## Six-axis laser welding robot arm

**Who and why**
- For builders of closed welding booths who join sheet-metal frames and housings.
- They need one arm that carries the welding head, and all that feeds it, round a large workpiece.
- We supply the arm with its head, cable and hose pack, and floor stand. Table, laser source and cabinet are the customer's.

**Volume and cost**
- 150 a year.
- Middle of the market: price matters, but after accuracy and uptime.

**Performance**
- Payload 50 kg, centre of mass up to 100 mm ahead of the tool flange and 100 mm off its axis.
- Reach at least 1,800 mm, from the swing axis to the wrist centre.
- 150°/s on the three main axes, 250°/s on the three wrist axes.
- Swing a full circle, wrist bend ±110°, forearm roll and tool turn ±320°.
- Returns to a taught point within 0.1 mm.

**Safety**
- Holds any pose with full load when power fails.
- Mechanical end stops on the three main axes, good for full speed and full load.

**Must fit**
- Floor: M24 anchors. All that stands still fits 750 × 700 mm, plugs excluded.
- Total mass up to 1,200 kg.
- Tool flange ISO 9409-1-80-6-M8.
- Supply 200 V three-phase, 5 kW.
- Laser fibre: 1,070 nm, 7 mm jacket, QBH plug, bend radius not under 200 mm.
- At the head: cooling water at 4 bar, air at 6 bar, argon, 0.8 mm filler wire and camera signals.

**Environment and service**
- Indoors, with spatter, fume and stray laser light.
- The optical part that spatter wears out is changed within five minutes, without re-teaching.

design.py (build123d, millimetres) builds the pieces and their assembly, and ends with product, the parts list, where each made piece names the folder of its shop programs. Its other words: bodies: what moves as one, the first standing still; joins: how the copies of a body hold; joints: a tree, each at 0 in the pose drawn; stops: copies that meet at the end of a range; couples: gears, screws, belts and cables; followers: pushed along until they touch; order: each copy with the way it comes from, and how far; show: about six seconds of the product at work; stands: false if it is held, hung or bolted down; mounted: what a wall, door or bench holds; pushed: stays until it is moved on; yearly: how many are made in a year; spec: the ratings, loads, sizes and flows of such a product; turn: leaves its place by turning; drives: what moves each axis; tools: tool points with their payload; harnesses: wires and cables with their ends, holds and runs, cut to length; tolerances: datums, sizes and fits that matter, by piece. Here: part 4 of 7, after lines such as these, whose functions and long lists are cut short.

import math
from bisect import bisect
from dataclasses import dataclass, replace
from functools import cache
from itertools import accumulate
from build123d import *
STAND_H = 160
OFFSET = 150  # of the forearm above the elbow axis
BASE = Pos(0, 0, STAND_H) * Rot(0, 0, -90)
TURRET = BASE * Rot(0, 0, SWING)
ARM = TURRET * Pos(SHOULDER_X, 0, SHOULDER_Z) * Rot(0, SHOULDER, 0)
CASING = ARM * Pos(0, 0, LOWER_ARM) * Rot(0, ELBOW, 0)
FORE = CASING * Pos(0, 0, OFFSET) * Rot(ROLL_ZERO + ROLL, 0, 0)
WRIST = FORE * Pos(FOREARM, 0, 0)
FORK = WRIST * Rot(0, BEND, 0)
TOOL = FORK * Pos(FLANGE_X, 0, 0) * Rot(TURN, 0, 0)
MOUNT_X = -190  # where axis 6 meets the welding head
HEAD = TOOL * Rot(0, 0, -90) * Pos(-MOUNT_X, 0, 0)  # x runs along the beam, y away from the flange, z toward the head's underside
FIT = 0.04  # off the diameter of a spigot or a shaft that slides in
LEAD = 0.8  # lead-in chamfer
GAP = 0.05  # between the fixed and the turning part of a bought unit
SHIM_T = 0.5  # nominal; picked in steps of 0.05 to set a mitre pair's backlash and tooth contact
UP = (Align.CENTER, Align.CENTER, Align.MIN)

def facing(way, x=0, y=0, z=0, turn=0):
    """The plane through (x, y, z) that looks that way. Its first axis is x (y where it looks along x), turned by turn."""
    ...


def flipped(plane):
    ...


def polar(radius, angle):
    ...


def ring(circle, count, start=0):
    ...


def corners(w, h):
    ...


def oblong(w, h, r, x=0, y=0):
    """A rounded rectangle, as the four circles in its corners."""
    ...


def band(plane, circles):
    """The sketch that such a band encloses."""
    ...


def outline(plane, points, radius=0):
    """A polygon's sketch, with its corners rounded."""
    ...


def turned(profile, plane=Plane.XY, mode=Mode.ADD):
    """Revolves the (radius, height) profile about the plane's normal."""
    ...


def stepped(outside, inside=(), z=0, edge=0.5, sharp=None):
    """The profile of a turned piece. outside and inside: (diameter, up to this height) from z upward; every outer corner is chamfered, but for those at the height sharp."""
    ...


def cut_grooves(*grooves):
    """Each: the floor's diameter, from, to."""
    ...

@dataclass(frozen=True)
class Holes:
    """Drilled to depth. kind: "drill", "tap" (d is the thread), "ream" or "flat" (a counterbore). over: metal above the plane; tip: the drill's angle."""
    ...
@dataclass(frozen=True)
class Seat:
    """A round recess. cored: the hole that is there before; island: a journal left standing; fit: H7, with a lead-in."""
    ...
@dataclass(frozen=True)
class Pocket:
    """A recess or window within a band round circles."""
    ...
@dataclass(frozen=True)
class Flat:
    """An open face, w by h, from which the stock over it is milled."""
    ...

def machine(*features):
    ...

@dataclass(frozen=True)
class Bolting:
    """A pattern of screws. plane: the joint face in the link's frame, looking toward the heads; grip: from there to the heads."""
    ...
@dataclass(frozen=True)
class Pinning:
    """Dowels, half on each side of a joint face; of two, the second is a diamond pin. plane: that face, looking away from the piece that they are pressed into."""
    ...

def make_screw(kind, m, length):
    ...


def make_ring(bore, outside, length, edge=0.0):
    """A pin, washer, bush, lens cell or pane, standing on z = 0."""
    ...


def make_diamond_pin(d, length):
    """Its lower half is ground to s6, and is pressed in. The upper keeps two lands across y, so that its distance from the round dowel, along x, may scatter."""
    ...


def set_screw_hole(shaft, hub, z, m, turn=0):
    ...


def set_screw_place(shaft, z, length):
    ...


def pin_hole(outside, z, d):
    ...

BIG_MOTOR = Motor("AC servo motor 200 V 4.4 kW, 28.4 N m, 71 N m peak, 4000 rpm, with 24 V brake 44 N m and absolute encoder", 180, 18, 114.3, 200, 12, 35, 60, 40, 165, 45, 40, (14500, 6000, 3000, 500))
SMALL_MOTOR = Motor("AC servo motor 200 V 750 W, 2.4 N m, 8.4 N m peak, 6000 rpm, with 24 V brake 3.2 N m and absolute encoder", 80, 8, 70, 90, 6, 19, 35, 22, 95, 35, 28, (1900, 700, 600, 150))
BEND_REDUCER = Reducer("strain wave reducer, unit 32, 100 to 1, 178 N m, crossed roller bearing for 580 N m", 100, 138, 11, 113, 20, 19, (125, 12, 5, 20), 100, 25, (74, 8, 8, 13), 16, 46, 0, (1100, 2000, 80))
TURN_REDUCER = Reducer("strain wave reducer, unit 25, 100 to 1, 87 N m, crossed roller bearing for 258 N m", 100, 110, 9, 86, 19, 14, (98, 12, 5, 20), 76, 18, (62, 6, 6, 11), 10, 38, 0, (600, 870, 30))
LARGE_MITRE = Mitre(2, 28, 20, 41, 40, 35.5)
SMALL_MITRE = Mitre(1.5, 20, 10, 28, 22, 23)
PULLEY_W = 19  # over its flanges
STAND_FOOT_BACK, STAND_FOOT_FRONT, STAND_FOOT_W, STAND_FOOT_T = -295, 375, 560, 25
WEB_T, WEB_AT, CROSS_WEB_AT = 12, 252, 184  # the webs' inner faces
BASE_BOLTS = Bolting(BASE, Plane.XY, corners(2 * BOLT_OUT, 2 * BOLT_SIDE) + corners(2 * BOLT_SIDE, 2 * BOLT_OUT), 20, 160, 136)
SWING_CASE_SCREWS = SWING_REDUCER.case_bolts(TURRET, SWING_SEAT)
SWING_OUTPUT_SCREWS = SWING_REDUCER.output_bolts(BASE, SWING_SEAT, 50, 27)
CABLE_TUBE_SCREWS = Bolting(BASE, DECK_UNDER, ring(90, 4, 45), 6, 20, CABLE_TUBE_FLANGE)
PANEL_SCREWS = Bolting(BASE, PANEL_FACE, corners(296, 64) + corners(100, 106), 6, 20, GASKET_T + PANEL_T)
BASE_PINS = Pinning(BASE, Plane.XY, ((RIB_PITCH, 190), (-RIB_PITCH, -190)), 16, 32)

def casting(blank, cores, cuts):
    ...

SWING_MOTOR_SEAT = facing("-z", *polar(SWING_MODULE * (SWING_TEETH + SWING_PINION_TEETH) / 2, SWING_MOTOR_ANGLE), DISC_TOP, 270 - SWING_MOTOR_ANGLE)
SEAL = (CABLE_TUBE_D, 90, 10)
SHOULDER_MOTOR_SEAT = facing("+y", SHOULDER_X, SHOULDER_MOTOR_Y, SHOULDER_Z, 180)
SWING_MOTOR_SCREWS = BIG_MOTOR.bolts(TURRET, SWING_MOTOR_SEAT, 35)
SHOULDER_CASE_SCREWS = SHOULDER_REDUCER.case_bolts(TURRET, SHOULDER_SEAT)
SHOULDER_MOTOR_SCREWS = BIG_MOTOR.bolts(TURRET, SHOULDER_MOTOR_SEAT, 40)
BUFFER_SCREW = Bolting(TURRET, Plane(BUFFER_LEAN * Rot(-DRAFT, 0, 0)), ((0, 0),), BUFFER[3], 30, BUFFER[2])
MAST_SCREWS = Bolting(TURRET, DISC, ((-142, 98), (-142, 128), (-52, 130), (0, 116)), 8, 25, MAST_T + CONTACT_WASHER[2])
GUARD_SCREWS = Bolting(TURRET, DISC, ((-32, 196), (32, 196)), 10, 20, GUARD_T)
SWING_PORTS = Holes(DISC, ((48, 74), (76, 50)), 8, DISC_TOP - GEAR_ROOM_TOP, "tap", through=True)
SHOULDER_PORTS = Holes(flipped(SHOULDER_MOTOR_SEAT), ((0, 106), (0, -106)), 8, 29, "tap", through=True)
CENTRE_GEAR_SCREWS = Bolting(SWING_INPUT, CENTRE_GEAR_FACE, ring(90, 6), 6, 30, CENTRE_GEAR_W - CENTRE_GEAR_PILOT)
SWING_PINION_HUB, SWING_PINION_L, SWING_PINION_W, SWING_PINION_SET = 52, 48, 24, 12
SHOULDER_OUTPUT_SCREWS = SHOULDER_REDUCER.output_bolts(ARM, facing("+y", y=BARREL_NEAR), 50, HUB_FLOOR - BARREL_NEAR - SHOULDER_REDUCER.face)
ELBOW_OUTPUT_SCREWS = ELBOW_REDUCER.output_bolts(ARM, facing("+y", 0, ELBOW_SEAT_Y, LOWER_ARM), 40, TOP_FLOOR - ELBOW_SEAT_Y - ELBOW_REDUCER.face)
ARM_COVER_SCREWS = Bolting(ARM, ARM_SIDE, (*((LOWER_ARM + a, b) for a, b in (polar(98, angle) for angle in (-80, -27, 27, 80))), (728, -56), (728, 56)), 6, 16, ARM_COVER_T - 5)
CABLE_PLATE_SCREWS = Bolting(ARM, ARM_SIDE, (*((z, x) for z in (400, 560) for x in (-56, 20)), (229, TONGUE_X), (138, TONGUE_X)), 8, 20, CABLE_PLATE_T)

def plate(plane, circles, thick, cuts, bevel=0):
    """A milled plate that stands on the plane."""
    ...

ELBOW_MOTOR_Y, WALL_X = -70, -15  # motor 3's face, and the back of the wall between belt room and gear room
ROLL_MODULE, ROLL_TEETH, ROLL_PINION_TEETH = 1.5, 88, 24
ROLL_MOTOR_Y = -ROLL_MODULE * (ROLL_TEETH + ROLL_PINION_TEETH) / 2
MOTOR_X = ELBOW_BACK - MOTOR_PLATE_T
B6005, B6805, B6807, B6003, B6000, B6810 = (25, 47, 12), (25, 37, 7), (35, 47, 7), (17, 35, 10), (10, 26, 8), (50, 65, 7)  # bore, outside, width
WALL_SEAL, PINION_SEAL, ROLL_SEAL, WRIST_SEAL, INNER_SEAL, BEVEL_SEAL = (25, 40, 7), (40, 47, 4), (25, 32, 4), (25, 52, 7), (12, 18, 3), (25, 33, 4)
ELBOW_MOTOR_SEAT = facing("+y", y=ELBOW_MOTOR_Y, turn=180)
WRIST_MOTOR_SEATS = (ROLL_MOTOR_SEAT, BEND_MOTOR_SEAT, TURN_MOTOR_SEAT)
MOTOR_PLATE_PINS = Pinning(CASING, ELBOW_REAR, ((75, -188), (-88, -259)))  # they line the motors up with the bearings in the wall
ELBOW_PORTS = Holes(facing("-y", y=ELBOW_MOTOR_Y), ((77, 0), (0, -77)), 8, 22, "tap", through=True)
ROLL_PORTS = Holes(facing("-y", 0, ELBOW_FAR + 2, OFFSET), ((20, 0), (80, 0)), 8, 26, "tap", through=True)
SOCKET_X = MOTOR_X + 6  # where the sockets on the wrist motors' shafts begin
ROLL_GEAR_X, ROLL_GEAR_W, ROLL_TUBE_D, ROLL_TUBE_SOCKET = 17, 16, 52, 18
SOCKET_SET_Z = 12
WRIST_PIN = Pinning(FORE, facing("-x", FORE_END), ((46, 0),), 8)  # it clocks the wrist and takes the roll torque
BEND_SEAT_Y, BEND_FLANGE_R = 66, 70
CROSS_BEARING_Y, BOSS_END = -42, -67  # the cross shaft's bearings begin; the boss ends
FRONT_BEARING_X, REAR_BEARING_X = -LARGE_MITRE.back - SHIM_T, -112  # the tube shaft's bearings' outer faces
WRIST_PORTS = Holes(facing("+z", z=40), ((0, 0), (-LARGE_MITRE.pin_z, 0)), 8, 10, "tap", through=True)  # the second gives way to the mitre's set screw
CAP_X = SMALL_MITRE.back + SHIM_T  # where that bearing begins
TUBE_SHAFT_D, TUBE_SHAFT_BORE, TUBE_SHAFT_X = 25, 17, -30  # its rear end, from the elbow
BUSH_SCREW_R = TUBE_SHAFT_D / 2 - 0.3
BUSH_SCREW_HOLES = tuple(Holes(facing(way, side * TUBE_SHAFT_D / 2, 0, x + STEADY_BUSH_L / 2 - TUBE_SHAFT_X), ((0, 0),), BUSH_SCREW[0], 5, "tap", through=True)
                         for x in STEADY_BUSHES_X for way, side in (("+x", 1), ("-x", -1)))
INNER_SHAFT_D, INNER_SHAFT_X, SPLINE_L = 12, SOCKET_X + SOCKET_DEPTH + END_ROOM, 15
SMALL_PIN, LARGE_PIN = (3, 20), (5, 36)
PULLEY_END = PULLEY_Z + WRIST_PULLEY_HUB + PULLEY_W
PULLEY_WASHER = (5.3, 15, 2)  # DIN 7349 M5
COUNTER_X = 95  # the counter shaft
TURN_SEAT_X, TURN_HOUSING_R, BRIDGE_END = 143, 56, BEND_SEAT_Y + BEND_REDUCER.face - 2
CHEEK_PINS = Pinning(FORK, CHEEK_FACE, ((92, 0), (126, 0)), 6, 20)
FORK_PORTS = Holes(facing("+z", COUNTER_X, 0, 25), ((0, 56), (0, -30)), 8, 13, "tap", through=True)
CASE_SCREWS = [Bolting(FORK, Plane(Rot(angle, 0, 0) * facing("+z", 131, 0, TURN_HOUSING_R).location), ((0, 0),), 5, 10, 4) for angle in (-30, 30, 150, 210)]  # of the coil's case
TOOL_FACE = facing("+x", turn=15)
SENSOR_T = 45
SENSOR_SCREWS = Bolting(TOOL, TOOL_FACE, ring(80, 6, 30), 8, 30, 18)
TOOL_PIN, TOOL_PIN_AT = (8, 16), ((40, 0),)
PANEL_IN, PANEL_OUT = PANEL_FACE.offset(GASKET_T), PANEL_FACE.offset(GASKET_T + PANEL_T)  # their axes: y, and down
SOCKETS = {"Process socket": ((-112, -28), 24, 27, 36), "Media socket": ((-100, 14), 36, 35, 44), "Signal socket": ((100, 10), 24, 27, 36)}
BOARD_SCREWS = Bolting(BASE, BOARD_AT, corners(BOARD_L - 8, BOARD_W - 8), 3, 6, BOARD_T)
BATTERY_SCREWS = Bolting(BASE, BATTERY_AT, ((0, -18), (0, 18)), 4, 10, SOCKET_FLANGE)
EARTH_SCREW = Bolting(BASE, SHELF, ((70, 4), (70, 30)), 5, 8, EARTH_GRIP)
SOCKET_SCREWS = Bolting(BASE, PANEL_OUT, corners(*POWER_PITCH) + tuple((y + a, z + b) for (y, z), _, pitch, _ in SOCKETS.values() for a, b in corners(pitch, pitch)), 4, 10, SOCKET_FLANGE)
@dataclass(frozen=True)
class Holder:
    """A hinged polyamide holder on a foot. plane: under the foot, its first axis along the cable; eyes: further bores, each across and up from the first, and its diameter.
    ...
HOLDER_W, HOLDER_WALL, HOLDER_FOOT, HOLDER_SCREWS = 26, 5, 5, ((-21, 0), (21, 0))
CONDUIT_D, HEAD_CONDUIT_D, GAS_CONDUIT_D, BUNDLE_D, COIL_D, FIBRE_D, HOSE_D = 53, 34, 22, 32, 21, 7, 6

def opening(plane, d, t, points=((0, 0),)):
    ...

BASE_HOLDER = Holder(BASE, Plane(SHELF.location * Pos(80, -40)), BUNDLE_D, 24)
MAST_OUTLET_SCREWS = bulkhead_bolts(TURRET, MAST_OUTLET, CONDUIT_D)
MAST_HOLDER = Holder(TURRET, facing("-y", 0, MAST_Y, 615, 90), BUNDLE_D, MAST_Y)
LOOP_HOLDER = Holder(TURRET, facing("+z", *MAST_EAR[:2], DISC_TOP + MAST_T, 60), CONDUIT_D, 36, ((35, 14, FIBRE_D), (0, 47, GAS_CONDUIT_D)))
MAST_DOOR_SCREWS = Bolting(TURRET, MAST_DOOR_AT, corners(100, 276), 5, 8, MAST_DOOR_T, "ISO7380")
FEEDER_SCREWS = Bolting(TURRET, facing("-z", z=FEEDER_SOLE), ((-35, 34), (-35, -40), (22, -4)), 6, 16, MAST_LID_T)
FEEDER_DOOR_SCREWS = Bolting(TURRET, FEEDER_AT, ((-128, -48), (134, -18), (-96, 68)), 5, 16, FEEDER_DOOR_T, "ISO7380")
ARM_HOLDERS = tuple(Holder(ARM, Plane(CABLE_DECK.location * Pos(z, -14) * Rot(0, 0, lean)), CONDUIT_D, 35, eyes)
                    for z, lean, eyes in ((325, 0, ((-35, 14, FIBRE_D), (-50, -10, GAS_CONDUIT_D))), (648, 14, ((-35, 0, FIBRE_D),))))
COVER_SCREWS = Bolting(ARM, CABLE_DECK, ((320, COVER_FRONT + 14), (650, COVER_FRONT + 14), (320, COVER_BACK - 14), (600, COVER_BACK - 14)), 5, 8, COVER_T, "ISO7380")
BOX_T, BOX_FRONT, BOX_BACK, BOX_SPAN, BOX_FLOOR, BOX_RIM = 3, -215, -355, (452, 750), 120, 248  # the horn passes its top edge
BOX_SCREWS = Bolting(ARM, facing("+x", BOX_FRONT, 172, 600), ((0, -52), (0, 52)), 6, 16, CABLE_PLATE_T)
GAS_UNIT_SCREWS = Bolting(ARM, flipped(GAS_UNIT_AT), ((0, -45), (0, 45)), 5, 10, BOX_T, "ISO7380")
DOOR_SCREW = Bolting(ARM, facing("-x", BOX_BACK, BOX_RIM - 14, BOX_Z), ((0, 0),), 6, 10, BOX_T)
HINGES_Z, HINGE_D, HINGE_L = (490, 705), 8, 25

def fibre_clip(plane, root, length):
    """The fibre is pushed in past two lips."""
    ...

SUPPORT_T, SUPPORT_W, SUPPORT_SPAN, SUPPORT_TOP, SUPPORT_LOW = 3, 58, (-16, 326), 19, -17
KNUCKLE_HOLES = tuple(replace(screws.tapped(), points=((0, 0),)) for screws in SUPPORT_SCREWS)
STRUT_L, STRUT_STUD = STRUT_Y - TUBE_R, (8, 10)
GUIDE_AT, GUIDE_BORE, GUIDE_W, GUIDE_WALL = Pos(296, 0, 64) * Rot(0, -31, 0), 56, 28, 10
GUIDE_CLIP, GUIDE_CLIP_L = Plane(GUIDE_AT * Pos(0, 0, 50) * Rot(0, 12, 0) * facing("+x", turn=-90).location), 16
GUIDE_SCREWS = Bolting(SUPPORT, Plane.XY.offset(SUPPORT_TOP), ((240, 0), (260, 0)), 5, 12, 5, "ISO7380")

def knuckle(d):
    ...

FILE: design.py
def make_support_strut():
    """Its knuckle lies on y, and its stud below."""
    with BuildPart() as strut:
        turned(stepped([(STRUT_STUD[0], -STRUT_L), (18, 8 - STRUT_L), (12, 0)], z=-STRUT_L - STRUT_STUD[1], sharp=-STRUT_L))
        knuckle(20)
        machine(*KNUCKLE_HOLES)
    return strut.part


def make_guide_ring():
    """The conduit slides and turns in it; a clip on top grips the fibre. Its hinge and catch are left off"""
    axis, r = Plane(GUIDE_AT * facing("+x").location), GUIDE_BORE / 2
    with BuildPart() as guide:
        extrude(band(GUIDE_SCREWS.plane, oblong(96, 26, 5, 278)), GUIDE_SCREWS.grip)
        with Locations((GUIDE_AT.position.X + 16, 0, SUPPORT_TOP)):
            Box(16, 18, 14, align=UP)
        revolve(band(Plane(GUIDE_AT * Plane.XZ.location), oblong(GUIDE_W, GUIDE_WALL, 4, 0, r + GUIDE_WALL / 2)), Axis(axis.origin, axis.z_dir))
        fibre_clip(GUIDE_CLIP, (11, 0), GUIDE_CLIP_L)
        machine(GUIDE_SCREWS.clear())
    return guide.part


# ================================================================ the coil behind the head
# Axis 6 winds and unwinds a loose coil of all the head's cables and hoses and its fibre, in a case on the fork. So the conduit ends on the fork, and follows only roll and bend
CASE_R, CASE_WALL, CASE_BACK, CASE_RIM, CASE_NECK, CASE_LUG_L = 130, 3, 178, 274, 57, 62
SPOUT_Y, SPOUT_T, SPOUT_LOW, SPOUT_Z = 108, 8, 74, 101
GLAND_W, GLAND_L, GLAND_LIP = 30, 84, 2
GLAND_AT = facing("+y", CASE_RIM - GLAND_L / 2, SPOUT_Y - SPOUT_T / 2, SPOUT_Z)
GLAND_BORES = ((-27, 20), (-10, FIBRE_D))  # along the block, and across: for the head's bundle and for the fibre
CASE_HOLDER = Holder(FORK, Plane(Pos(148, 145, 65) * Rot(0, -9, 0) * Rot(0, 0, -24) * facing("+y").location), HEAD_CONDUIT_D, 24)  # on an arm; the conduit leaves it backward, and its slack lies behind the fork
CASE_ARM, CASE_ARM_T, CASE_BOSS = [(122, 147), (181, 72), (181, 105), (166, 127)], 8, 13  # its web, seen from above
COIL_HOLDER = Holder(FORK, facing("+x", CASE_BACK + CASE_WALL, 0, 90, 15), COIL_D, 20)  # it aims inward, where the wound coil pulls
LID_T, LID_BORE_R, LID_EAR = 3, 107, (135, 6)  # the ears' circle, and their radius
LID_SCREWS = [Bolting(FORK, facing("+x", CASE_RIM), points, 4, 8, LID_T, "ISO7380")
              for points in ((polar(LID_EAR[0], 15), (SPOUT_Y - 22, LID_EAR[0]), polar(LID_EAR[0], 100), polar(LID_EAR[0], 165)), tuple(polar(LID_EAR[0], angle) for angle in (195, 270, 345)))]
COIL_TURNS, COIL_R, COIL_END_R = 5.25, 92, 88
HUB_D, HUB_L, HUB_BACK, HUB_FLANGE = 104, 70, 15, 16
COIL_HUB = stepped([(HUB_D, HUB_L - HUB_FLANGE), (144, HUB_L)], [(32, HUB_BACK), (84, HUB_L)], edge=1.5)
SENSOR_FACE = facing("+x", SENSOR_T)
HUB = TOOL * SENSOR_FACE.location


def spout(inset, low):
    return outline(Plane.YZ.offset(CASE_BACK + inset), [(0, low), (SPOUT_Y - SPOUT_T * bool(inset), low), (SPOUT_Y - SPOUT_T * bool(inset), CASE_R - inset), (0, CASE_R - inset)])


@cache
def coil_case_blank():
    """Its four lugs are screwed to the fork's nose. An arm holds the conduit's end; its bundle and the fibre come in by a spout, along the coil."""
    floor, r, neck = CASE_BACK + CASE_WALL, CASE_R - CASE_WALL, CASE_NECK + CASE_WALL
    with BuildPart() as case:
        for screws in CASE_SCREWS:
            extrude(band(screws.plane.offset(screws.grip), oblong(CASE_LUG_L, 18, 5, CASE_LUG_L / 2 - 9)), -10)
        turned([(CASE_NECK, TURN_SEAT_X), (neck, TURN_SEAT_X), (neck, CASE_BACK - 1), (neck + 1, CASE_BACK), (CASE_R - 2, CASE_BACK), (CASE_R, CASE_BACK + 2), (CASE_R, CASE_RIM), (CASE_NECK, CASE_RIM)], facing("+x"))
        extrude(spout(0, SPOUT_LOW), CASE_RIM - CASE_BACK)
        extrude(outline(Plane.XY.offset(CASE_HOLDER.plane.origin.Z), CASE_ARM), CASE_ARM_T / 2, both=True)
        with Locations(CASE_HOLDER.plane):
            Box(56, HOLDER_W - 2, CASE_BOSS, align=(Align.CENTER, Align.CENTER, Align.MAX))
        for screws in (*LID_SCREWS, COIL_HOLDER.bolts()):
            for x, y in screws.points:  # each boss runs into the wall
                extrude(band(screws.plane, ((x, y, LID_EAR[1]), (0.95 * x, 0.95 * y, LID_EAR[1]))), -CASE_BOSS)
        turned([(0, 100), (TURN_HOUSING_R, 100), (TURN_HOUSING_R, TURN_SEAT_X), (CASE_NECK, TURN_SEAT_X), (CASE_NECK, floor), (r, floor), (r, CASE_RIM), (0, CASE_RIM)],
               facing("+x"), Mode.SUBTRACT)
        extrude(spout(CASE_WALL, SPOUT_LOW + 4), CASE_RIM - floor, mode=Mode.SUBTRACT)
        with Locations(GLAND_AT):
            Box(GLAND_L, GLAND_W, SPOUT_T, mode=Mode.SUBTRACT)
    return case.part


COIL_CASE_HOLES = (*(replace(screws.clear(), depth=screws.grip + 1) for screws in CASE_SCREWS), *(screws.tapped() for screws in (CASE_HOLDER.bolts(), COIL_HOLDER.bolts(), *LID_SCREWS)))


def make_coil_case():
    return casting(coil_case_blank(), (), COIL_CASE_HOLES)


def make_coil_lid(over_spout):
    """One half; a bead round its bore is easy on the coil."""
    screws, rim = LID_SCREWS[not over_spout], facing("+x", CASE_RIM)
    with BuildPart() as lid:
        with BuildSketch(rim):
            Circle(CASE_R)
            if over_spout:
                with Locations((0, SPOUT_LOW)):
                    Rectangle(SPOUT_Y, CASE_R - SPOUT_LOW, align=(Align.MIN, Align.MIN))
            with Locations(*screws.points):
                Circle(LID_EAR[1])
            Circle(LID_BORE_R + 4, mode=Mode.SUBTRACT)
        extrude(amount=LID_T)
        revolve(band(Plane.XY, oblong(2 * LID_T, 8, 2.5, CASE_RIM + LID_T, LID_BORE_R + 4)), Axis.X)
        split(bisect_by=Plane.XY.offset(0.25 if over_spout else -0.25), keep=Keep.TOP if over_spout else Keep.BOTTOM)
        machine(screws.clear())
    return lid.part


def make_case_gland():
    """A slit rubber block, which the lid keeps in its slot."""
    with BuildPart() as gland:
        Box(GLAND_L, GLAND_W, SPOUT_T)
        with Locations(*((0, 0, side * (SPOUT_T + GLAND_LIP) / 2) for side in (1, -1))):
            Box(GLAND_L, GLAND_W + 2 * GLAND_LIP, GLAND_LIP)
        machine(*(opening(Plane.XY.offset(SPOUT_T), d, 2 * SPOUT_T, ((x, 0),)) for x, d in GLAND_BORES))
    return gland.part


# ================================================================ welding head
HEAD_PLATE_T, BODY_W, SLIDE_FLAT = 20, 90, 36
BEAM_Y = SENSOR_T + HUB_L + HEAD_PLATE_T + BODY_W / 2
COLLIMATOR_X, BODY_X, FOCUS_X, SLIDE_X, NOZZLE_X, TIP_X = -365, -310, -150, -68, 25, 66  # where each begins
SPOT_X = 162  # the focus
LENS_D, COLLIMATOR_CELL, FOCUS_CELL, BEAM_BORE = 50, 12, 24, 44  # f 100 behind the fibre's tip and f 300 before the focus
LENS_RING, LENS_RING_ROOM = (46, 2), 1.6  # an O-ring, squeezed a fifth, holds each cell on its shoulder and keeps dust out
CAMERA_X, CAMERA_D = -236, 56
DRAWER_T, DRAWER_W, GLASS_D, GLASS_T = 8, 44, 36, 3
DRAWER_PLAY, GLASS_RING, GLASS_RING_ROOM = 0.2, (31.5, 2.5), 2  # an O-ring, tight in the drawer, keeps the glass in it and seals it against the focus housing
COLLIMATOR_SPIGOT = (58, 3)


def across_beam(direction, x):
    return facing(direction, x, BEAM_Y)


HUB_SCREWS = Bolting(TOOL, SENSOR_FACE, ring(62, 6, 15), 8, 30, HUB_BACK)
HUB_FRONT = facing("+y", MOUNT_X, SENSOR_T + HUB_L)
HEAD_PLATE = ((15, 62, 11), (-15, 62, 11), (-76, 26, 12), (-76, -26, 12), (-15, -62, 11), (15, -62, 11))
HEAD_PLATE_SCREWS = Bolting(HEAD, HUB_FRONT, corners(30, 124), 8, 35, HEAD_PLATE_T)
HEAD_SIDE, HEAD_FRONT = facing("-y", y=BEAM_Y - BODY_W / 2), facing("+y", y=BEAM_Y + BODY_W / 2)
BODY_SCREWS_X = (-262, -178)
BODY_SCREWS = Bolting(HEAD, HEAD_SIDE, tuple((x, z) for x in BODY_SCREWS_X for z in (-24, 24)), 8, 25, 11)
COLLIMATOR_SCREWS = Bolting(HEAD, across_beam("-x", BODY_X), ring(76, 4, 45), 5, 20, 10)
FOCUS_SCREWS = Bolting(HEAD, across_beam("+x", FOCUS_X), corners(74, 74), 6, 60, 48)
SLIDE_SCREWS = Bolting(HEAD, across_beam("+x", SLIDE_X), corners(56, 48), 5, 60, 50)
NOZZLE_SCREWS = Bolting(HEAD, across_beam("+x", NOZZLE_X), ring(56, 4, 45), 4, 16, 8)
FIBRE_SOCKET_SCREWS = Bolting(HEAD, across_beam("-x", COLLIMATOR_X), ring(52, 4, 180)[:3], 4, 16, 8)
HEAD_TOP = facing("-z", CAMERA_X, BEAM_Y, -BODY_W / 2)
CAMERA_SCREWS = Bolting(HEAD, HEAD_TOP, (*corners(60, 60)[:3], (30, -22)), 4, 16, 8, "ISO7380")  # one stands out of square, so that the splitter goes in one way only
HEAD_COVER_T = 3
HEAD_COVER_SCREWS = Bolting(HEAD, HEAD_FRONT, tuple((x, z) for x in (-298, -172) for z in (-20, 20)), 4, 10, HEAD_COVER_T, "ISO7380")
SIDE_ARM_T, SIDE_ARM_X = 10, -18
SIDE_ARM_FACE = facing("-z", SIDE_ARM_X, BEAM_Y, -SLIDE_FLAT)
SIDE_ARM_SCREWS = Bolting(HEAD, SIDE_ARM_FACE, ((-6, 0), (12, 0)), 5, 20, SIDE_ARM_T)
FOCUS_H = 125
HEAD_HOLDER = Holder(HEAD, facing("-y", MOUNT_X + COIL_END_R, HEAD_SIDE.origin.Y, 0, 90), COIL_D, 23)
AIR_HOLDERS = tuple(Holder(HEAD, facing("+z", x, BEAM_Y + 22, BODY_W / 2), HOSE_D + 2, 14) for x in (-235, -108))
PULL_AT, PULL_L, PULL_AXIS = facing("-z", -84, BEAM_Y, BODY_W / 2 - FOCUS_H), 64, (10, 60)
PULL_SCREWS = Bolting(HEAD, PULL_AT, ((-22, -24), (4, -24)), 5, 16, 6)
FOCUS_LID_FACE, FOCUS_LID_T = facing("+y", (FOCUS_X + SLIDE_X) / 2, BEAM_Y + BODY_W / 2, -42), 2
FOCUS_LID_SCREWS = Bolting(HEAD, FOCUS_LID_FACE, corners(62, 52), 3, 8, FOCUS_LID_T, "ISO7380")
# Dowels at each joint between sensor and nozzle keep the tool point when the head or a lens is changed
SENSOR_PINS = Pinning(TOOL, flipped(SENSOR_FACE), ((-45, 0), (45, 0)))
HUB_PINS = Pinning(HEAD, HUB_FRONT, ((0, -62), (0, 62)))
BODY_PINS = Pinning(HEAD, HEAD_SIDE, tuple((x, 0) for x in BODY_SCREWS_X))
FOCUS_PINS = Pinning(HEAD, across_beam("+x", FOCUS_X), ((0, -36), (0, 36)))
SLIDE_PINS = Pinning(HEAD, across_beam("+x", SLIDE_X), ((-30, 12), (30, 12)))
SIDE_ARM_PINS = Pinning(HEAD, SIDE_ARM_FACE, ((3, -15), (3, 15)))


def make_collision_sensor():
    """Its back lies on z = 0, with the ISO 9409-1-80 spigot; its socket is in the middle of its face."""
    with BuildPart() as sensor:
        turned(stepped([(50 - FIT, 0), (HUB_D - 4, 6), (HUB_D, SENSOR_T)], z=-5, edge=LEAD))
        own = replace(SENSOR_SCREWS, plane=Plane.XY)
        machine(own.sunk(SENSOR_T - own.grip), own.clear(), SENSOR_HOLES, replace(SENSOR_PINS.mates(), plane=SENSOR_HOLES.plane), Holes(facing("-z"), TOOL_PIN_AT, TOOL_PIN[0] + 0.15, TOOL_PIN[1] / 2 + 1))
    return sensor.part


SENSOR_HOLES = replace(HUB_SCREWS.tapped(), plane=facing("+z", z=SENSOR_T, turn=-15))
COIL_HUB_HOLES = (replace(HUB_SCREWS.clear(), plane=Plane.XY.offset(HUB_BACK)), replace(SENSOR_PINS.seats(), plane=facing("-z")),
                  *(replace(holes, plane=Plane.XY.offset(HUB_L)) for holes in (HEAD_PLATE_SCREWS.tapped(HUB_FLANGE), HUB_PINS.seats())))
HEAD_PLATE_CUTS = (HEAD_PLATE_SCREWS.clear(), HUB_PINS.mates(), BODY_SCREWS.sunk(HEAD_PLATE_T - BODY_SCREWS.grip), BODY_SCREWS.clear(), BODY_PINS.mates())


def make_coil_hub():
    """It carries the head beyond the coil; the sensor's cable leaves through it."""
    with BuildPart() as hub:
        turned(COIL_HUB)
        machine(*COIL_HUB_HOLES)
    return hub.part


def make_head_plate():
    return plate(HUB_FRONT, HEAD_PLATE, HEAD_PLATE_T, HEAD_PLATE_CUTS)


HEAD_CORNER = 3
BODY_SECTION = oblong(BODY_W, BODY_W, HEAD_CORNER)
FOCUS_SECTION = oblong(BODY_W, FOCUS_H, HEAD_CORNER, 0, (BODY_W - FOCUS_H) / 2)
WATER_PORTS = Holes(HEAD_TOP, ((-51, -30), (-51, 30)), 8, BODY_W / 2 - 25, "tap")
WATER_PLUG_HOLE = Holes(Plane(HEAD_SIDE.location * Pos(CAMERA_X + WATER_PORTS.points[0][0], 28.5)), ((0, 0),), 8, 10, "tap")
WATER_WAYS = (replace(WATER_PORTS, d=6, depth=81, kind="flat"), replace(WATER_PLUG_HOLE, d=6.5, depth=80, kind="flat"))  # down both sides of the beam and across under it

OPTICS_BODY_JIG_HOLES = (HEAD_COVER_SCREWS.tapped(), AIR_HOLDERS[0].bolts().tapped(), *WATER_WAYS)
OPTICS_BODY_CUTS = (Holes(across_beam("+x", FOCUS_X), ((0, 0),), BEAM_BORE, FOCUS_X - BODY_X, "flat", through=True), FOCUS_SCREWS.tapped(), COLLIMATOR_SCREWS.tapped(),
                    Seat(HEAD_TOP, CAMERA_D, BODY_W - 14, fit=True), CAMERA_SCREWS.tapped(), WATER_PORTS, WATER_PLUG_HOLE,
                    Seat(across_beam("-x", BODY_X), *COLLIMATOR_SPIGOT, BEAM_BORE, fit=True), FOCUS_PINS.seats(), BODY_PINS.seats(), BODY_SCREWS.tapped(), *OPTICS_BODY_JIG_HOLES)
FOCUS_JIG_HOLES = (HEAD_HOLDER.bolts().tapped(), AIR_HOLDERS[1].bolts().tapped(), PULL_SCREWS.tapped(), FOCUS_LID_SCREWS.tapped())
FOCUS_HOUSING_CUTS = (Holes(across_beam("+x", SLIDE_X), ((0, 0),), 30, 10, "flat", through=True), Holes(across_beam("-x", FOCUS_X), ((0, 0),), 40, SLIDE_X - FOCUS_X - 10, "flat"),
                      FOCUS_SCREWS.sunk(SLIDE_X - FOCUS_X - FOCUS_SCREWS.grip), replace(FOCUS_SCREWS.clear(), plane=across_beam("-x", FOCUS_X)), SLIDE_SCREWS.tapped(),
                      Seat(across_beam("-x", FOCUS_X), LENS_D, FOCUS_CELL + LENS_RING_ROOM, fit=True), FOCUS_PINS.mates(), SLIDE_PINS.seats(), *FOCUS_JIG_HOLES)
DRAWER_STOP, DRAWER_L = 26, 80  # the slot's closed end centres the glass on the beam
DRAWER_SLOT = oblong(DRAWER_W, DRAWER_L, 5, 0, DRAWER_STOP - DRAWER_L / 2)
DRAWER_SET_HOLE = Holes(facing("+y", SLIDE_X + DRAWER_PLAY + DRAWER_T / 2, BEAM_Y + BODY_W / 2), ((0, 0),), 4, (BODY_W - DRAWER_W) / 2, "tap", through=True)
# The cross-jet: a fan of air across the beam, 16 ahead of the glass, blows spatter and fume out through a window
JET_X, JET_STEM = SLIDE_X + 21, 12
JET_HOLE = Holes(facing("+y", JET_X, BEAM_Y + SLIDE_FLAT), ((0, 0),), 8, JET_STEM, "tap", through=True)
JET_WINDOW = Pocket(facing("-y", JET_X, BEAM_Y - BODY_W / 2), ((0, -8, 8), (0, 8, 8)), BODY_W / 2 + SLIDE_FLAT - JET_STEM)
SLIDE_TOP = Flat(facing("-z", (SLIDE_X + NOZZLE_X) / 2, BEAM_Y, -SLIDE_FLAT), NOZZLE_X - SLIDE_X, 56, BODY_W / 2 - SLIDE_FLAT)
SLIDE_BLOCK_CUTS = (SLIDE_TOP, Holes(across_beam("+x", NOZZLE_X), ((0, 0),), 30, NOZZLE_X - SLIDE_X, "flat", through=True), SLIDE_SCREWS.sunk(NOZZLE_X - SLIDE_X - SLIDE_SCREWS.grip),
                    replace(SLIDE_SCREWS.clear(), plane=across_beam("-x", SLIDE_X)), NOZZLE_SCREWS.tapped(), Pocket(across_beam("-x", SLIDE_X), DRAWER_SLOT, DRAWER_T + DRAWER_PLAY), SLIDE_PINS.mates(),
                    JET_WINDOW, Seat(JET_HOLE.plane, 16, 0, over=BODY_W / 2 - SLIDE_FLAT), JET_HOLE, DRAWER_SET_HOLE, SIDE_ARM_SCREWS.tapped(), SIDE_ARM_PINS.seats())
DRAWER = oblong(DRAWER_W - DRAWER_PLAY, DRAWER_L, 6, 0, DRAWER_STOP - DRAWER_L / 2)
DRAWER_FACE = across_beam("-x", SLIDE_X + DRAWER_PLAY)  # toward the lens: with the beam pointing down, the glass lies on a ledge
GLASS_SEAT = Seat(DRAWER_FACE, GLASS_D + 0.2, GLASS_T + GLASS_RING_ROOM - DRAWER_PLAY)
DRAWER_CUTS = (GLASS_SEAT, Seat(DRAWER_FACE, 30, DRAWER_T))


def make_optics_body():
    return plate(across_beam("+x", BODY_X), BODY_SECTION, FOCUS_X - BODY_X, OPTICS_BODY_CUTS)


def make_focus_housing():
    return plate(across_beam("+x", FOCUS_X), FOCUS_SECTION, SLIDE_X - FOCUS_X, FOCUS_HOUSING_CUTS)


def make_slide_block():
    with BuildPart() as block:
        with BuildSketch(across_beam("+x", SLIDE_X)):
            Circle(BODY_W / 2)
        extrude(amount=NOZZLE_X - SLIDE_X)
        machine(*SLIDE_BLOCK_CUTS)
    return block.part


def make_glass_drawer():
    return plate(DRAWER_FACE.offset(-DRAWER_T), DRAWER, DRAWER_T, DRAWER_CUTS)


def make_focus_lid():
    """It carries the laser's warning label."""
    with BuildPart() as lid:
        extrude(band(FOCUS_LID_FACE, oblong(74, 64, 3)), FOCUS_LID_T)
        machine(FOCUS_LID_SCREWS.clear())
    return lid.part


COLLIMATOR_L, NOZZLE_L, NOZZLE_BORE_L = BODY_X - COLLIMATOR_X, TIP_X - NOZZLE_X, 20
COLLIMATOR = stepped([(COLLIMATOR_SPIGOT[0] - FIT, 0), (88, COLLIMATOR_SCREWS.grip), (66, COLLIMATOR_L)],
                     [(LENS_D, COLLIMATOR_CELL + LENS_RING_ROOM - COLLIMATOR_SPIGOT[1]), (40, COLLIMATOR_L - 20), (26, COLLIMATOR_L)], 0.3 - COLLIMATOR_SPIGOT[1], LEAD)
COLLIMATOR_GROOVES = ((58, 18, 25), (58, 33, 40))
COLLIMATOR_CUTS = (replace(COLLIMATOR_SCREWS.clear(), plane=Plane.XY.offset(COLLIMATOR_SCREWS.grip)), replace(FIBRE_SOCKET_SCREWS.tapped(), plane=Plane.XY.offset(COLLIMATOR_L)))
NOZZLE = [(33, 0), (33, NOZZLE_SCREWS.grip), (23, NOZZLE_SCREWS.grip), (23, NOZZLE_L - 22), (13, NOZZLE_L), (8, NOZZLE_L), (8, NOZZLE_BORE_L), (12.5, NOZZLE_BORE_L), (12.5, 0)]
NOZZLE_CUTS = (replace(NOZZLE_SCREWS.clear(), plane=Plane.XY.offset(NOZZLE_SCREWS.grip)),)


def make_collimator():
    with BuildPart() as barrel:
        turned(COLLIMATOR)
        cut_grooves(*COLLIMATOR_GROOVES)
        machine(*COLLIMATOR_CUTS)
    return barrel.part


def make_nozzle():
    with BuildPart() as nozzle:
        turned(NOZZLE)
        machine(*NOZZLE_CUTS)
    return nozzle.part


FIBRE_SOCKET_L, FIBRE_PLUG_END, FIBRE_PLUG_D = 34, 52, 22
MIRROR_AT = 28  # behind the collimator, a mirror turns the beam from the plug, which stands on top
FIBRE_SEAT = facing("+y", 0, 10, MIRROR_AT)
FIBRE_PORTS = tuple(facing("-x", -24, y, 43) for y in (7, -7))  # cooling water in and out


def make_fibre_socket():
    """QBH, at a right angle."""
    with BuildPart() as socket:
        turned(stepped([(26 - FIT, 0), (64, FIBRE_SOCKET_SCREWS.grip), (42, MIRROR_AT + 22)], z=-5, edge=LEAD))
        turned(stepped([(36, FIBRE_SOCKET_L)], z=-10, edge=LEAD), FIBRE_SEAT)
        machine(replace(FIBRE_SOCKET_SCREWS.clear(), plane=Plane.XY.offset(FIBRE_SOCKET_SCREWS.grip)), Holes(facing("-z", z=-5), ((0, 0),), 16, MIRROR_AT + 13, "flat"),
                *(Holes(FIBRE_SEAT.offset(FIBRE_SOCKET_L), ((0, 0),), d, depth, "flat") for d, depth in ((FIBRE_PLUG_D, 18), (14, FIBRE_SOCKET_L + 10))))
    return socket.part


def make_fibre_plug():
    """QBH, as it sits in its socket. Its two contact rings close the laser's interlock only when its bayonet is locked."""
    with BuildPart() as plug:
        turned(stepped([(FIBRE_PLUG_D - FIT, FIBRE_SOCKET_L), (30, FIBRE_PLUG_END)], z=18, edge=LEAD))
        for port in FIBRE_PORTS:
            turned(stepped([(11, 0)], z=-18), port)
    return plug.part


CAMERA_H = 62


def make_camera():
    """With its beam splitter in a cartridge below z = 0. The laser passes it, and it turns the light from the work, on +x, up into the camera."""
    with BuildPart() as camera:
        turned(stepped([(CAMERA_D - FIT, 0)], z=16 - BODY_W, edge=LEAD))
        with Locations((0, 0, -BODY_W / 2)):
            Cylinder(20, CAMERA_D, rotation=(0, 90, 0), mode=Mode.SUBTRACT)
            Cylinder(15, BODY_W / 2, align=UP, mode=Mode.SUBTRACT)
            Box(3, 46, 58, rotation=(0, -45, 0))
        Cylinder((CAMERA_D - FIT) / 2, 2 * BODY_W, mode=Mode.INTERSECT)
        Box(72, 72, CAMERA_SCREWS.grip, align=UP)
        Box(44, 44, CAMERA_H, align=UP)
        machine(replace(CAMERA_SCREWS.clear(), plane=Plane.XY.offset(CAMERA_SCREWS.grip)))
    return camera.part


def make_water_fitting():
    with BuildPart() as fitting:
        turned(stepped([(8, 0), (14, 18)], [(4, 4), (HOSE_D, 18)], -8))
    return fitting.part


JET_INLET = facing("-y", 0, -18, 17)


def make_jet_nozzle():
    """Its slit spreads the air to a flat fan; its hose comes from below."""
    with BuildPart() as nozzle:
        turned(stepped([(8, 0), (14, 24)], z=-JET_STEM))
        turned(stepped([(11, 0)], z=-18), JET_INLET)
        turned(stepped([(4, 19)], z=2 - JET_STEM, edge=0), mode=Mode.SUBTRACT)
        machine(Holes(JET_INLET, ((0, 0),), HOSE_D, 8, "flat"), Holes(JET_INLET, ((0, 0),), 4, 18, "flat"))
        with Locations((0, 0, -JET_STEM)):
            Box(1, 6, 4, align=UP, mode=Mode.SUBTRACT)
    return nozzle.part


COVER_NEAR, COVER_FAR, COVER_SKIRT = BODY_W / 2 + HEAD_COVER_T, -72, -82  # across the beam, and where its far side ends
COVER_ROOF = [(-330, -30), (-330, -137), (-280, -137), (-150, -122), (-150, -30)]
FIBRE_NOTCH = (-380, -326, -50, -18)  # along and across the beam: the rear of the roof is open over the fibre's bend
# Each tier is what its side, its section across the beam and its plan have in common
COVER_TIERS = (
    ([(-372, -48), (-372, -100), (-358, -122), (-300, -122), (-300, -48)], [(COVER_NEAR, 0), (COVER_FAR, 0), (COVER_FAR, -122), (COVER_NEAR - 6, -122), (COVER_NEAR, -116)], ()),
    (COVER_ROOF, [(COVER_NEAR, 0), (COVER_FAR, 0), (COVER_FAR, -140), (COVER_NEAR - 8, -140), (COVER_NEAR, -128)], [(-340, 60), (-340, -80), (-282, -80), (-282, 60)]),
    (COVER_ROOF, [(COVER_NEAR, 0), (COVER_FAR, 0), (COVER_FAR, -140), (18, -140), (COVER_NEAR, -94)], [(-310, 60), (-310, -80), (-148, -80), (-218, 60)]),
    ([(-310, 45), (-310, -84), (-152, -84), (-152, 45)], [(COVER_NEAR, 50), (COVER_FAR, 50), (COVER_FAR, -90), (28, -90), (COVER_NEAR, -58)], ()),
    ([(-282, 45), (-282, -40), (-190, -40), (-190, 45)], [(30, 45), (30, -26), (COVER_NEAR, -26), (68, -2), (68, 28), (COVER_NEAR, 45)], ()))


def cover_tier(side, across, plan, inset):
    planes = (Plane.XZ.offset(-BEAM_Y), Plane((0, BEAM_Y, 0), x_dir=(0, 1, 0), z_dir=(1, 0, 0)), Plane((0, BEAM_Y, 0)))
    with BuildPart() as tier:
        for k, (plane, points) in enumerate(zip(planes, (side, across, plan))):
            if points:
                with BuildSketch(plane):
                    add(outline(Plane.XY, points))
                    if inset:
                        offset(amount=-inset, kind=Kind.INTERSECTION)
                extrude(amount=400, both=True, mode=Mode.INTERSECT if k else Mode.ADD)
    return tier.part


def make_head_cover():
    """It steps up from the collimator to the camera and down to the focus housing, and has a fender on its near side. Its far side is"""
    t = HEAD_COVER_T
    with BuildPart() as cover:
        for inset, mode in ((0, Mode.ADD), (t, Mode.SUBTRACT)):
            for tier in COVER_TIERS:
                add(cover_tier(*tier, inset), mode=mode)
        # open below, behind, and in front for the harness
        for x0, x1, y0, y1, z0 in ((-380, -140, -80, 26, COVER_SKIRT), (-380, -140, 0, BODY_W / 2, -54), (-380, -350, COVER_FAR + t, 36, t - 122), (-190, -140, COVER_FAR + t, -40, -114),
                                   (*FIBRE_NOTCH, COVER_ROOF[1][1] + t)):
            with Locations((x0, BEAM_Y + y0, z0)):
                Box(x1 - x0, y1 - y0, 200, align=(Align.MIN, Align.MIN, Align.MIN), mode=Mode.SUBTRACT)
        machine(HEAD_COVER_SCREWS.clear())
    return cover.part


# The side nozzle brings 0.8 filler wire, and shield gas beside it, to the focus from above. A cross slide with self-locking feed screws sets the wire on the spot, along and across the beam
SIDE_TUBE_D, SIDE_TUBE_ANGLE, SIDE_GAS_Y, GAS_JET_Y = 34, 42, 11.5, 6
STICK_OUT, SIDE_NOSE, SIDE_TUBE_L = 10, 32, 169  # from the focus to the tip, to the tube's nose and to its inlets
SIDE_AIM = Plane((SPOT_X - SIDE_ARM_X, 0, -SLIDE_FLAT), x_dir=(0, 1, 0), z_dir=(-polar(1, SIDE_TUBE_ANGLE)[0], 0, polar(1, SIDE_TUBE_ANGLE)[1]))
TIP_THREAD = Holes(flipped(SIDE_AIM.offset(SIDE_NOSE)), ((0, 0),), 6, 9, "tap", through=True)
STAGE_X, STAGE_W, STAGE_H, STAGE_TRAVEL = 46, 40, 13, 3
STAGES = [facing("+z", STAGE_X, 0, SIDE_ARM_T + k * STAGE_H, -90 * k) for k in (0, 1)]  # each slides along its first axis


def dovetail(stage, mode):
    """The guide of a stage, or the groove for it, whose ends stop the travel."""
    play, length = (GAP, 12 + STAGE_TRAVEL) if mode == Mode.SUBTRACT else (0, 12)
    section = Plane(stage.origin, x_dir=stage.y_dir, z_dir=stage.x_dir)
    extrude(outline(section, [(-8 - play, 0), (8 + play, 0), (11 + play, 5 + play), (-11 - play, 5 + play)]), length, both=True, mode=mode)


def feed_knob(stage):
    """The end of a stage's feed screw, on its bearing plate."""
    x = STAGE_W / 2 + STAGE_TRAVEL + 1
    extrude(outline(Plane(stage.origin, x_dir=stage.x_dir, z_dir=-stage.y_dir), [(0, -6), (x + 4, -6), (x + 4, 11), (x, 11), (x, -1), (0, -1)]), 7, both=True)
    turned(stepped([(11, x + 14)], z=x + 4), Plane(stage.from_local_coords((0, 0, 5.5)), z_dir=stage.x_dir))


def stage_block(stage):
    extrude(band(stage.offset(GAP), oblong(STAGE_W, STAGE_W, 2)), STAGE_H - GAP)
    dovetail(stage, Mode.SUBTRACT)


def make_nozzle_foot():
    """Its sole is z = 0. The dowels' holes are blind, and keep them in."""
    with BuildPart() as foot:
        extrude(band(Plane.XY, oblong(86, 44, 4, 27)), SIDE_ARM_T)
        dovetail(STAGES[0], Mode.ADD)
        feed_knob(STAGES[0])
        machine(replace(SIDE_ARM_SCREWS, plane=Plane.XY).clear(), Holes(facing("-z"), SIDE_ARM_PINS.points, SIDE_ARM_PINS.d, SIDE_ARM_PINS.length / 2 + 0.5, "flat"))
    return foot.part


def make_nozzle_saddle():
    with BuildPart() as saddle:
        stage_block(STAGES[0])
        dovetail(STAGES[1], Mode.ADD)
        feed_knob(STAGES[1])
    return saddle.part


def make_side_nozzle():
    """A carriage, a post, and a tube that aims at the focus."""
    gas, chamber, back = Plane(SIDE_AIM.location * Pos(SIDE_GAS_Y, 0)), SIDE_TUBE_L - 30, SIDE_TUBE_L - 12
    with BuildPart() as nozzle:
        stage_block(STAGES[1])
        with Locations(STAGES[1].origin + (12, 0, STAGE_H)):
            Box(16, 20, 20, align=UP)
        turned([(0, SIDE_NOSE), (9, SIDE_NOSE), (11, SIDE_NOSE + 4), (SIDE_TUBE_D / 2, 104), (SIDE_TUBE_D / 2, back), (5, back), (5, SIDE_TUBE_L), (0, SIDE_TUBE_L)], SIDE_AIM)
        turned(stepped([(10, SIDE_TUBE_L)], z=chamber, edge=0), gas)
        turned([(3.5, chamber), (14, chamber), (14, chamber + 6), (3.5, chamber + 6)], SIDE_AIM, Mode.SUBTRACT)
        machine(opening(gas.offset(SIDE_TUBE_L), 4, SIDE_TUBE_L - chamber - 3), opening(SIDE_AIM.offset(chamber), 3.4, chamber, ((-GAS_JET_Y, 0), (GAS_JET_Y, 0))),
                opening(SIDE_AIM.offset(SIDE_TUBE_L), 2, SIDE_TUBE_L), TIP_THREAD)
    return nozzle.part


def make_wire_tip():
    """Its shoulder is z = 0."""
    length = SIDE_NOSE - STICK_OUT
    with BuildPart() as tip:
        turned([(0.9, -8), (2.5, -8), (3, -7.5), (3, 0), (4, 0), (4, length - 12), (1.5, length), (0.45, length), (0.45, -5)])
    return tip.part


PULL_INLET, PULL_SOCKET = facing("-z", -14, 62), facing("-z", 62, 46, 14)


def make_pull_drive():
    """Its rolls turn and straighten the wire and draw it at the set speed, while the feeder on the mast pushes with a set force. Its sole is z = 0."""
    with BuildPart() as drive:
        with BuildSketch(Plane.XZ), Locations((0, 36)):
            RectangleRounded(PULL_L, 72, 6)
        extrude(amount=-72)
        extrude(band(Plane.XY, oblong(PULL_L - 18, 40, 4, -9, -12)), PULL_SCREWS.grip)
        turned(stepped([(40, 17)], edge=2), facing("-y", -6, 0, 42))
        extrude(band(facing("+x", PULL_L / 2, 46, 38), oblong(48, 48, 10)), 58)  # the motor
        machine(replace(PULL_SCREWS, plane=Plane.XY).clear(), *(Holes(mouth, ((0, 0),), 2, 20) for mouth in (PULL_INLET, facing("+x", PULL_L / 2, *PULL_AXIS))))
    return drive.part


# ================================================================ where the pieces lie
def on(frame, *where):
    """A place in a link's frame: a plane, or the arguments of facing."""
    return frame * (facing(*where) if isinstance(where[0], str) else where[0]).location


def screw(name):
    return make_screw(SCREWS[name].kind, SCREWS[name].m, SCREWS[name].length)


def dowel(name):
    pins = PINS[name][0]
    return pins.place(0) * make_ring(0, pins.d, pins.length, 0.1 * pins.d)


def diamond_pin(name):
    pins = PINS[DIAMONDS[name]][0]
    return pins.place(1) * make_diamond_pin(pins.d, pins.length)


def shim(bore, outside):
    return make_ring(bore + GAP, outside, SHIM_T)


def washers(bolting, washer):
    return [place * Pos(0, 0, -washer[2]) * make_ring(*washer) for place in bolting.places()]


def mouths(frame, holes):
    return [on(frame, holes.plane) * Pos(p) for p in holes.points]


STAND_FLOOR = STAND_FOOT_T - STAND_H
WEBS = [*(on(BASE, "-y", 0, y, STAND_FLOOR) for y in (-WEB_AT, WEB_AT + WEB_T)), *(on(BASE * Rot(0, 0, angle), "-y", 0, -CROSS_WEB_AT, STAND_FLOOR) for angle in (90, 270))]
LARGE_MOTORS = [on(TURRET, SWING_MOTOR_SEAT), on(TURRET, SHOULDER_MOTOR_SEAT)]
ELBOW_MOTOR = on(CASING, ELBOW_MOTOR_SEAT)
WRIST_MOTORS = [on(CASING, seat) for seat in WRIST_MOTOR_SEATS]
LARGE_ROTORS = [LARGE_MOTORS[0] * Rot(0, 0, -90), LARGE_MOTORS[1]]
WRIST_ROTORS = [*WRIST_MOTORS[:2], on(FORE, "+x", MOTOR_X)]
SOCKET = Pos(0, 0, SOCKET_X - MOTOR_X)
SWING_PINION_AT = LARGE_ROTORS[0] * Pos(0, 0, BIG_MOTOR.reach - SWING_PINION_L)
ROLL_INPUT = on(CASING, "+x", 0, 0, OFFSET, 180 / ROLL_TEETH)  # a gap looks at the pinion
ROLL_GEAR_AT = ROLL_INPUT * Pos(0, 0, ROLL_GEAR_X)
TUBE_SHAFT_AT, INNER_SHAFT_AT = on(FORE, "+x", TUBE_SHAFT_X, 0, 0, 180), on(FORE, "+x", INNER_SHAFT_X)
MOTOR_PULLEY, TUBE_PULLEY = (28, SMALL_MOTOR.shaft, 34, 22), (36, TUBE_SHAFT_D, 44, 17)  # teeth, bore, hub, its length
TUBE_SET_Z, TUBE_SET_TURN = 9, 41  # the tube pulley's set screw looks at the belt window
MOTOR_PULLEY_SET_HOLE, TUBE_PULLEY_SET_HOLE = set_screw_hole(*MOTOR_PULLEY[1:3], SOCKET_SET_Z, 6), set_screw_hole(*TUBE_PULLEY[1:3], TUBE_SET_Z, 5, TUBE_SET_TURN)
TUBE_PULLEY_AT = on(FORE, "-x", WALL_X - 1, 0, 0, 180)
BEND_BELT_X = SOCKET_X + MOTOR_PULLEY[3] + PULLEY_W / 2
# Of two mitres one has a tooth toward its mate, and the other a gap
TUBE_MITRE_AT, BEND_MITRE_AT = on(WRIST, "-x", 0, 0, 0, 180), on(WRIST, "+y", 0, 0, 0, 180 / LARGE_MITRE.teeth)
BEVEL_SHAFTS = [on(frame, "-y", x, 0, 0, 180 / SMALL_MITRE.teeth) for frame, x in ((WRIST, 0), (FORK, COUNTER_X))]
SMALL_MITRES = [on(WRIST, "+x"), *BEVEL_SHAFTS, on(FORK, "+x", COUNTER_X)]
BEND_INPUT_PIN_HOLE = pin_hole(BEND_REDUCER.input, LARGE_MITRE.pin_z - BEND_SEAT_Y, LARGE_PIN[0])
TURN_INPUT_PIN_HOLE = pin_hole(TURN_REDUCER.input, COUNTER_X + SMALL_MITRE.pin_z - TURN_SEAT_X, SMALL_PIN[0])
PULLEY_SCREWS = [Bolting(place, Plane.XY.offset(PULLEY_END), ((0, 0),), 5, 10, PULLEY_WASHER[2]) for place in BEVEL_SHAFTS]
BEARINGS_6005 = [on(FORE, "+x", WALL_X), on(WRIST, "+x", REAR_BEARING_X), on(WRIST, "-x", FRONT_BEARING_X)]
BEARINGS_6003 = [place * Pos(0, 0, k * B6003[2] - CROSS_BEARING_Y) for place in BEVEL_SHAFTS for k in (0, 1)]
BEARING_6807, BEARING_6000, BEARING_6810 = on(CASING, "+x", WALL_X, ROLL_MOTOR_Y, OFFSET), on(WRIST, "+x", CAP_X), on(WRIST, "+y", 0, BOSS_END)
M6_SET_SCREWS = [SWING_PINION_AT * set_screw_place(BIG_MOTOR.shaft, SWING_PINION_SET, 6), *(place * SOCKET * set_screw_place(SMALL_MOTOR.shaft, SOCKET_SET_Z, 6) for place in WRIST_ROTORS)]
M5_SET_SCREWS = [TUBE_PULLEY_AT * Rot(0, 0, TUBE_SET_TURN) * set_screw_place(TUBE_SHAFT_D, TUBE_SET_Z, 6), TUBE_MITRE_AT * set_screw_place(TUBE_SHAFT_D, LARGE_MITRE.pin_z, 6)]
# The grease rooms are filled to four fifths with their outlets open. Their joint faces go together with liquid gasket; fittings, plugs and the screws that reach into a room, with thread sealant
PORTS = [mouths(TURRET, SWING_PORTS), mouths(TURRET, SHOULDER_PORTS), mouths(CASING, ELBOW_PORTS), mouths(CASING, ROLL_PORTS), mouths(WRIST, WRIST_PORTS), mouths(FORK, FORK_PORTS)]  # inlet and outlet, by axis
SHIMS = {"Tube shim": (TUBE_SHAFT_D, 31), "Inner shim": (B6000[0], 14), "Bevel shim": (B6003[0], 22)}  # one behind a gear of each mitre pair, and behind both of the middle pair
SOCKETS_AT = {name: on(BASE, PANEL_OUT) * Pos(place) for name, (place, *_) in {"Power socket": ((0, 0),), **SOCKETS}.items()}
HINGES = [ARM * Pos(BOX_FRONT + HINGE_D / 2, BOX_RIM + BOX_T / 2, z) for z in HINGES_Z]
FLANGE_AT = on(TOOL, TOOL_FACE)
LENS_SEATS = [on(HEAD, across_beam("-x", BODY_X + COLLIMATOR_SPIGOT[1])), on(HEAD, across_beam("+x", FOCUS_X))]
FIBRE_SOCKET_AT, JET_AT = on(HEAD, across_beam("-x", COLLIMATOR_X)), on(HEAD, JET_HOLE.plane)
FIBRE_AT = on(FIBRE_SOCKET_AT, FIBRE_SEAT)
SIDE_TUBE_AT = on(HEAD, SIDE_ARM_FACE) * SIDE_AIM.location
BUSH_SCREWS_AT = [on(TUBE_SHAFT_AT, hole.plane.offset(BUSH_SCREW_R - TUBE_SHAFT_D / 2)) for hole in BUSH_SCREW_HOLES]
SEALS = {"Swing seal": SEAL, "Wall seal": WALL_SEAL, "Pinion seal": PINION_SEAL, "Roll seal": ROLL_SEAL, "Wrist seal": WRIST_SEAL, "Inner seal": INNER_SEAL, "Bevel seal": BEVEL_SEAL}

# Each set of dowels, the piece that it is pressed into, and the piece that it locates
PINS = {"Base pin": (BASE_PINS, "Stand top", "Base"), "Motor plate pin": (MOTOR_PLATE_PINS, "Elbow housing", "Motor plate"), "Wrist pin": (WRIST_PIN, "Wrist housing", "Forearm"),
        "Cheek pin": (CHEEK_PINS, "Wrist fork", "Wrist cheek"), "Sensor pin": (SENSOR_PINS, "Coil hub", "Collision sensor"), "Hub pin": (HUB_PINS, "Coil hub", "Head plate"),
        "Body pin": (BODY_PINS, "Optics body", "Head plate"), "Focus pin": (FOCUS_PINS, "Optics body", "Focus housing"), "Slide pin": (SLIDE_PINS, "Focus housing", "Slide block"),
        "Nozzle pin": (SIDE_ARM_PINS, "Slide block", "Nozzle foot")}
DIAMONDS = {name.replace(" pin", " diamond pin"): name for name, (pins, *_) in PINS.items() if len(pins.points) == 2}
# Screws that hold sheet to a moving link also go in with thread lock
SCREWS = {
    "Base bolt": BASE_BOLTS, "Cable tube screw": CABLE_TUBE_SCREWS, "Swing output screw": SWING_OUTPUT_SCREWS, "Panel screw": PANEL_SCREWS,
    "Socket screw": SOCKET_SCREWS, "Board screw": BOARD_SCREWS, "Battery screw": BATTERY_SCREWS, "Earth screw": EARTH_SCREW, "Base holder screw": BASE_HOLDER.bolts(),
    "Centre gear screw, thread lock": CENTRE_GEAR_SCREWS, "Swing case screw": SWING_CASE_SCREWS, "Swing motor screw": SWING_MOTOR_SCREWS, "Shoulder case screw": SHOULDER_CASE_SCREWS,
    "Shoulder motor screw": SHOULDER_MOTOR_SCREWS, "Buffer screw": BUFFER_SCREW, "Mast screw": MAST_SCREWS, "Mast outlet screw": MAST_OUTLET_SCREWS,
    "Mast holder screw": MAST_HOLDER.bolts(), "Mast door screw": MAST_DOOR_SCREWS, "Feeder screw": FEEDER_SCREWS, "Feeder door screw": FEEDER_DOOR_SCREWS, "Guard screw": GUARD_SCREWS, "Loop holder screw": LOOP_HOLDER.bolts(),
    "Shoulder output screw": SHOULDER_OUTPUT_SCREWS, "Elbow output screw": ELBOW_OUTPUT_SCREWS, "Arm cover screw": ARM_COVER_SCREWS, "Cable plate screw": CABLE_PLATE_SCREWS,

    "Lower holder screw": ARM_HOLDERS[0].bolts(), "Upper holder screw": ARM_HOLDERS[1].bolts(), "Conduit cover screw": COVER_SCREWS, "Box screw": BOX_SCREWS,
    "Gas unit screw": GAS_UNIT_SCREWS, "Door screw": DOOR_SCREW,
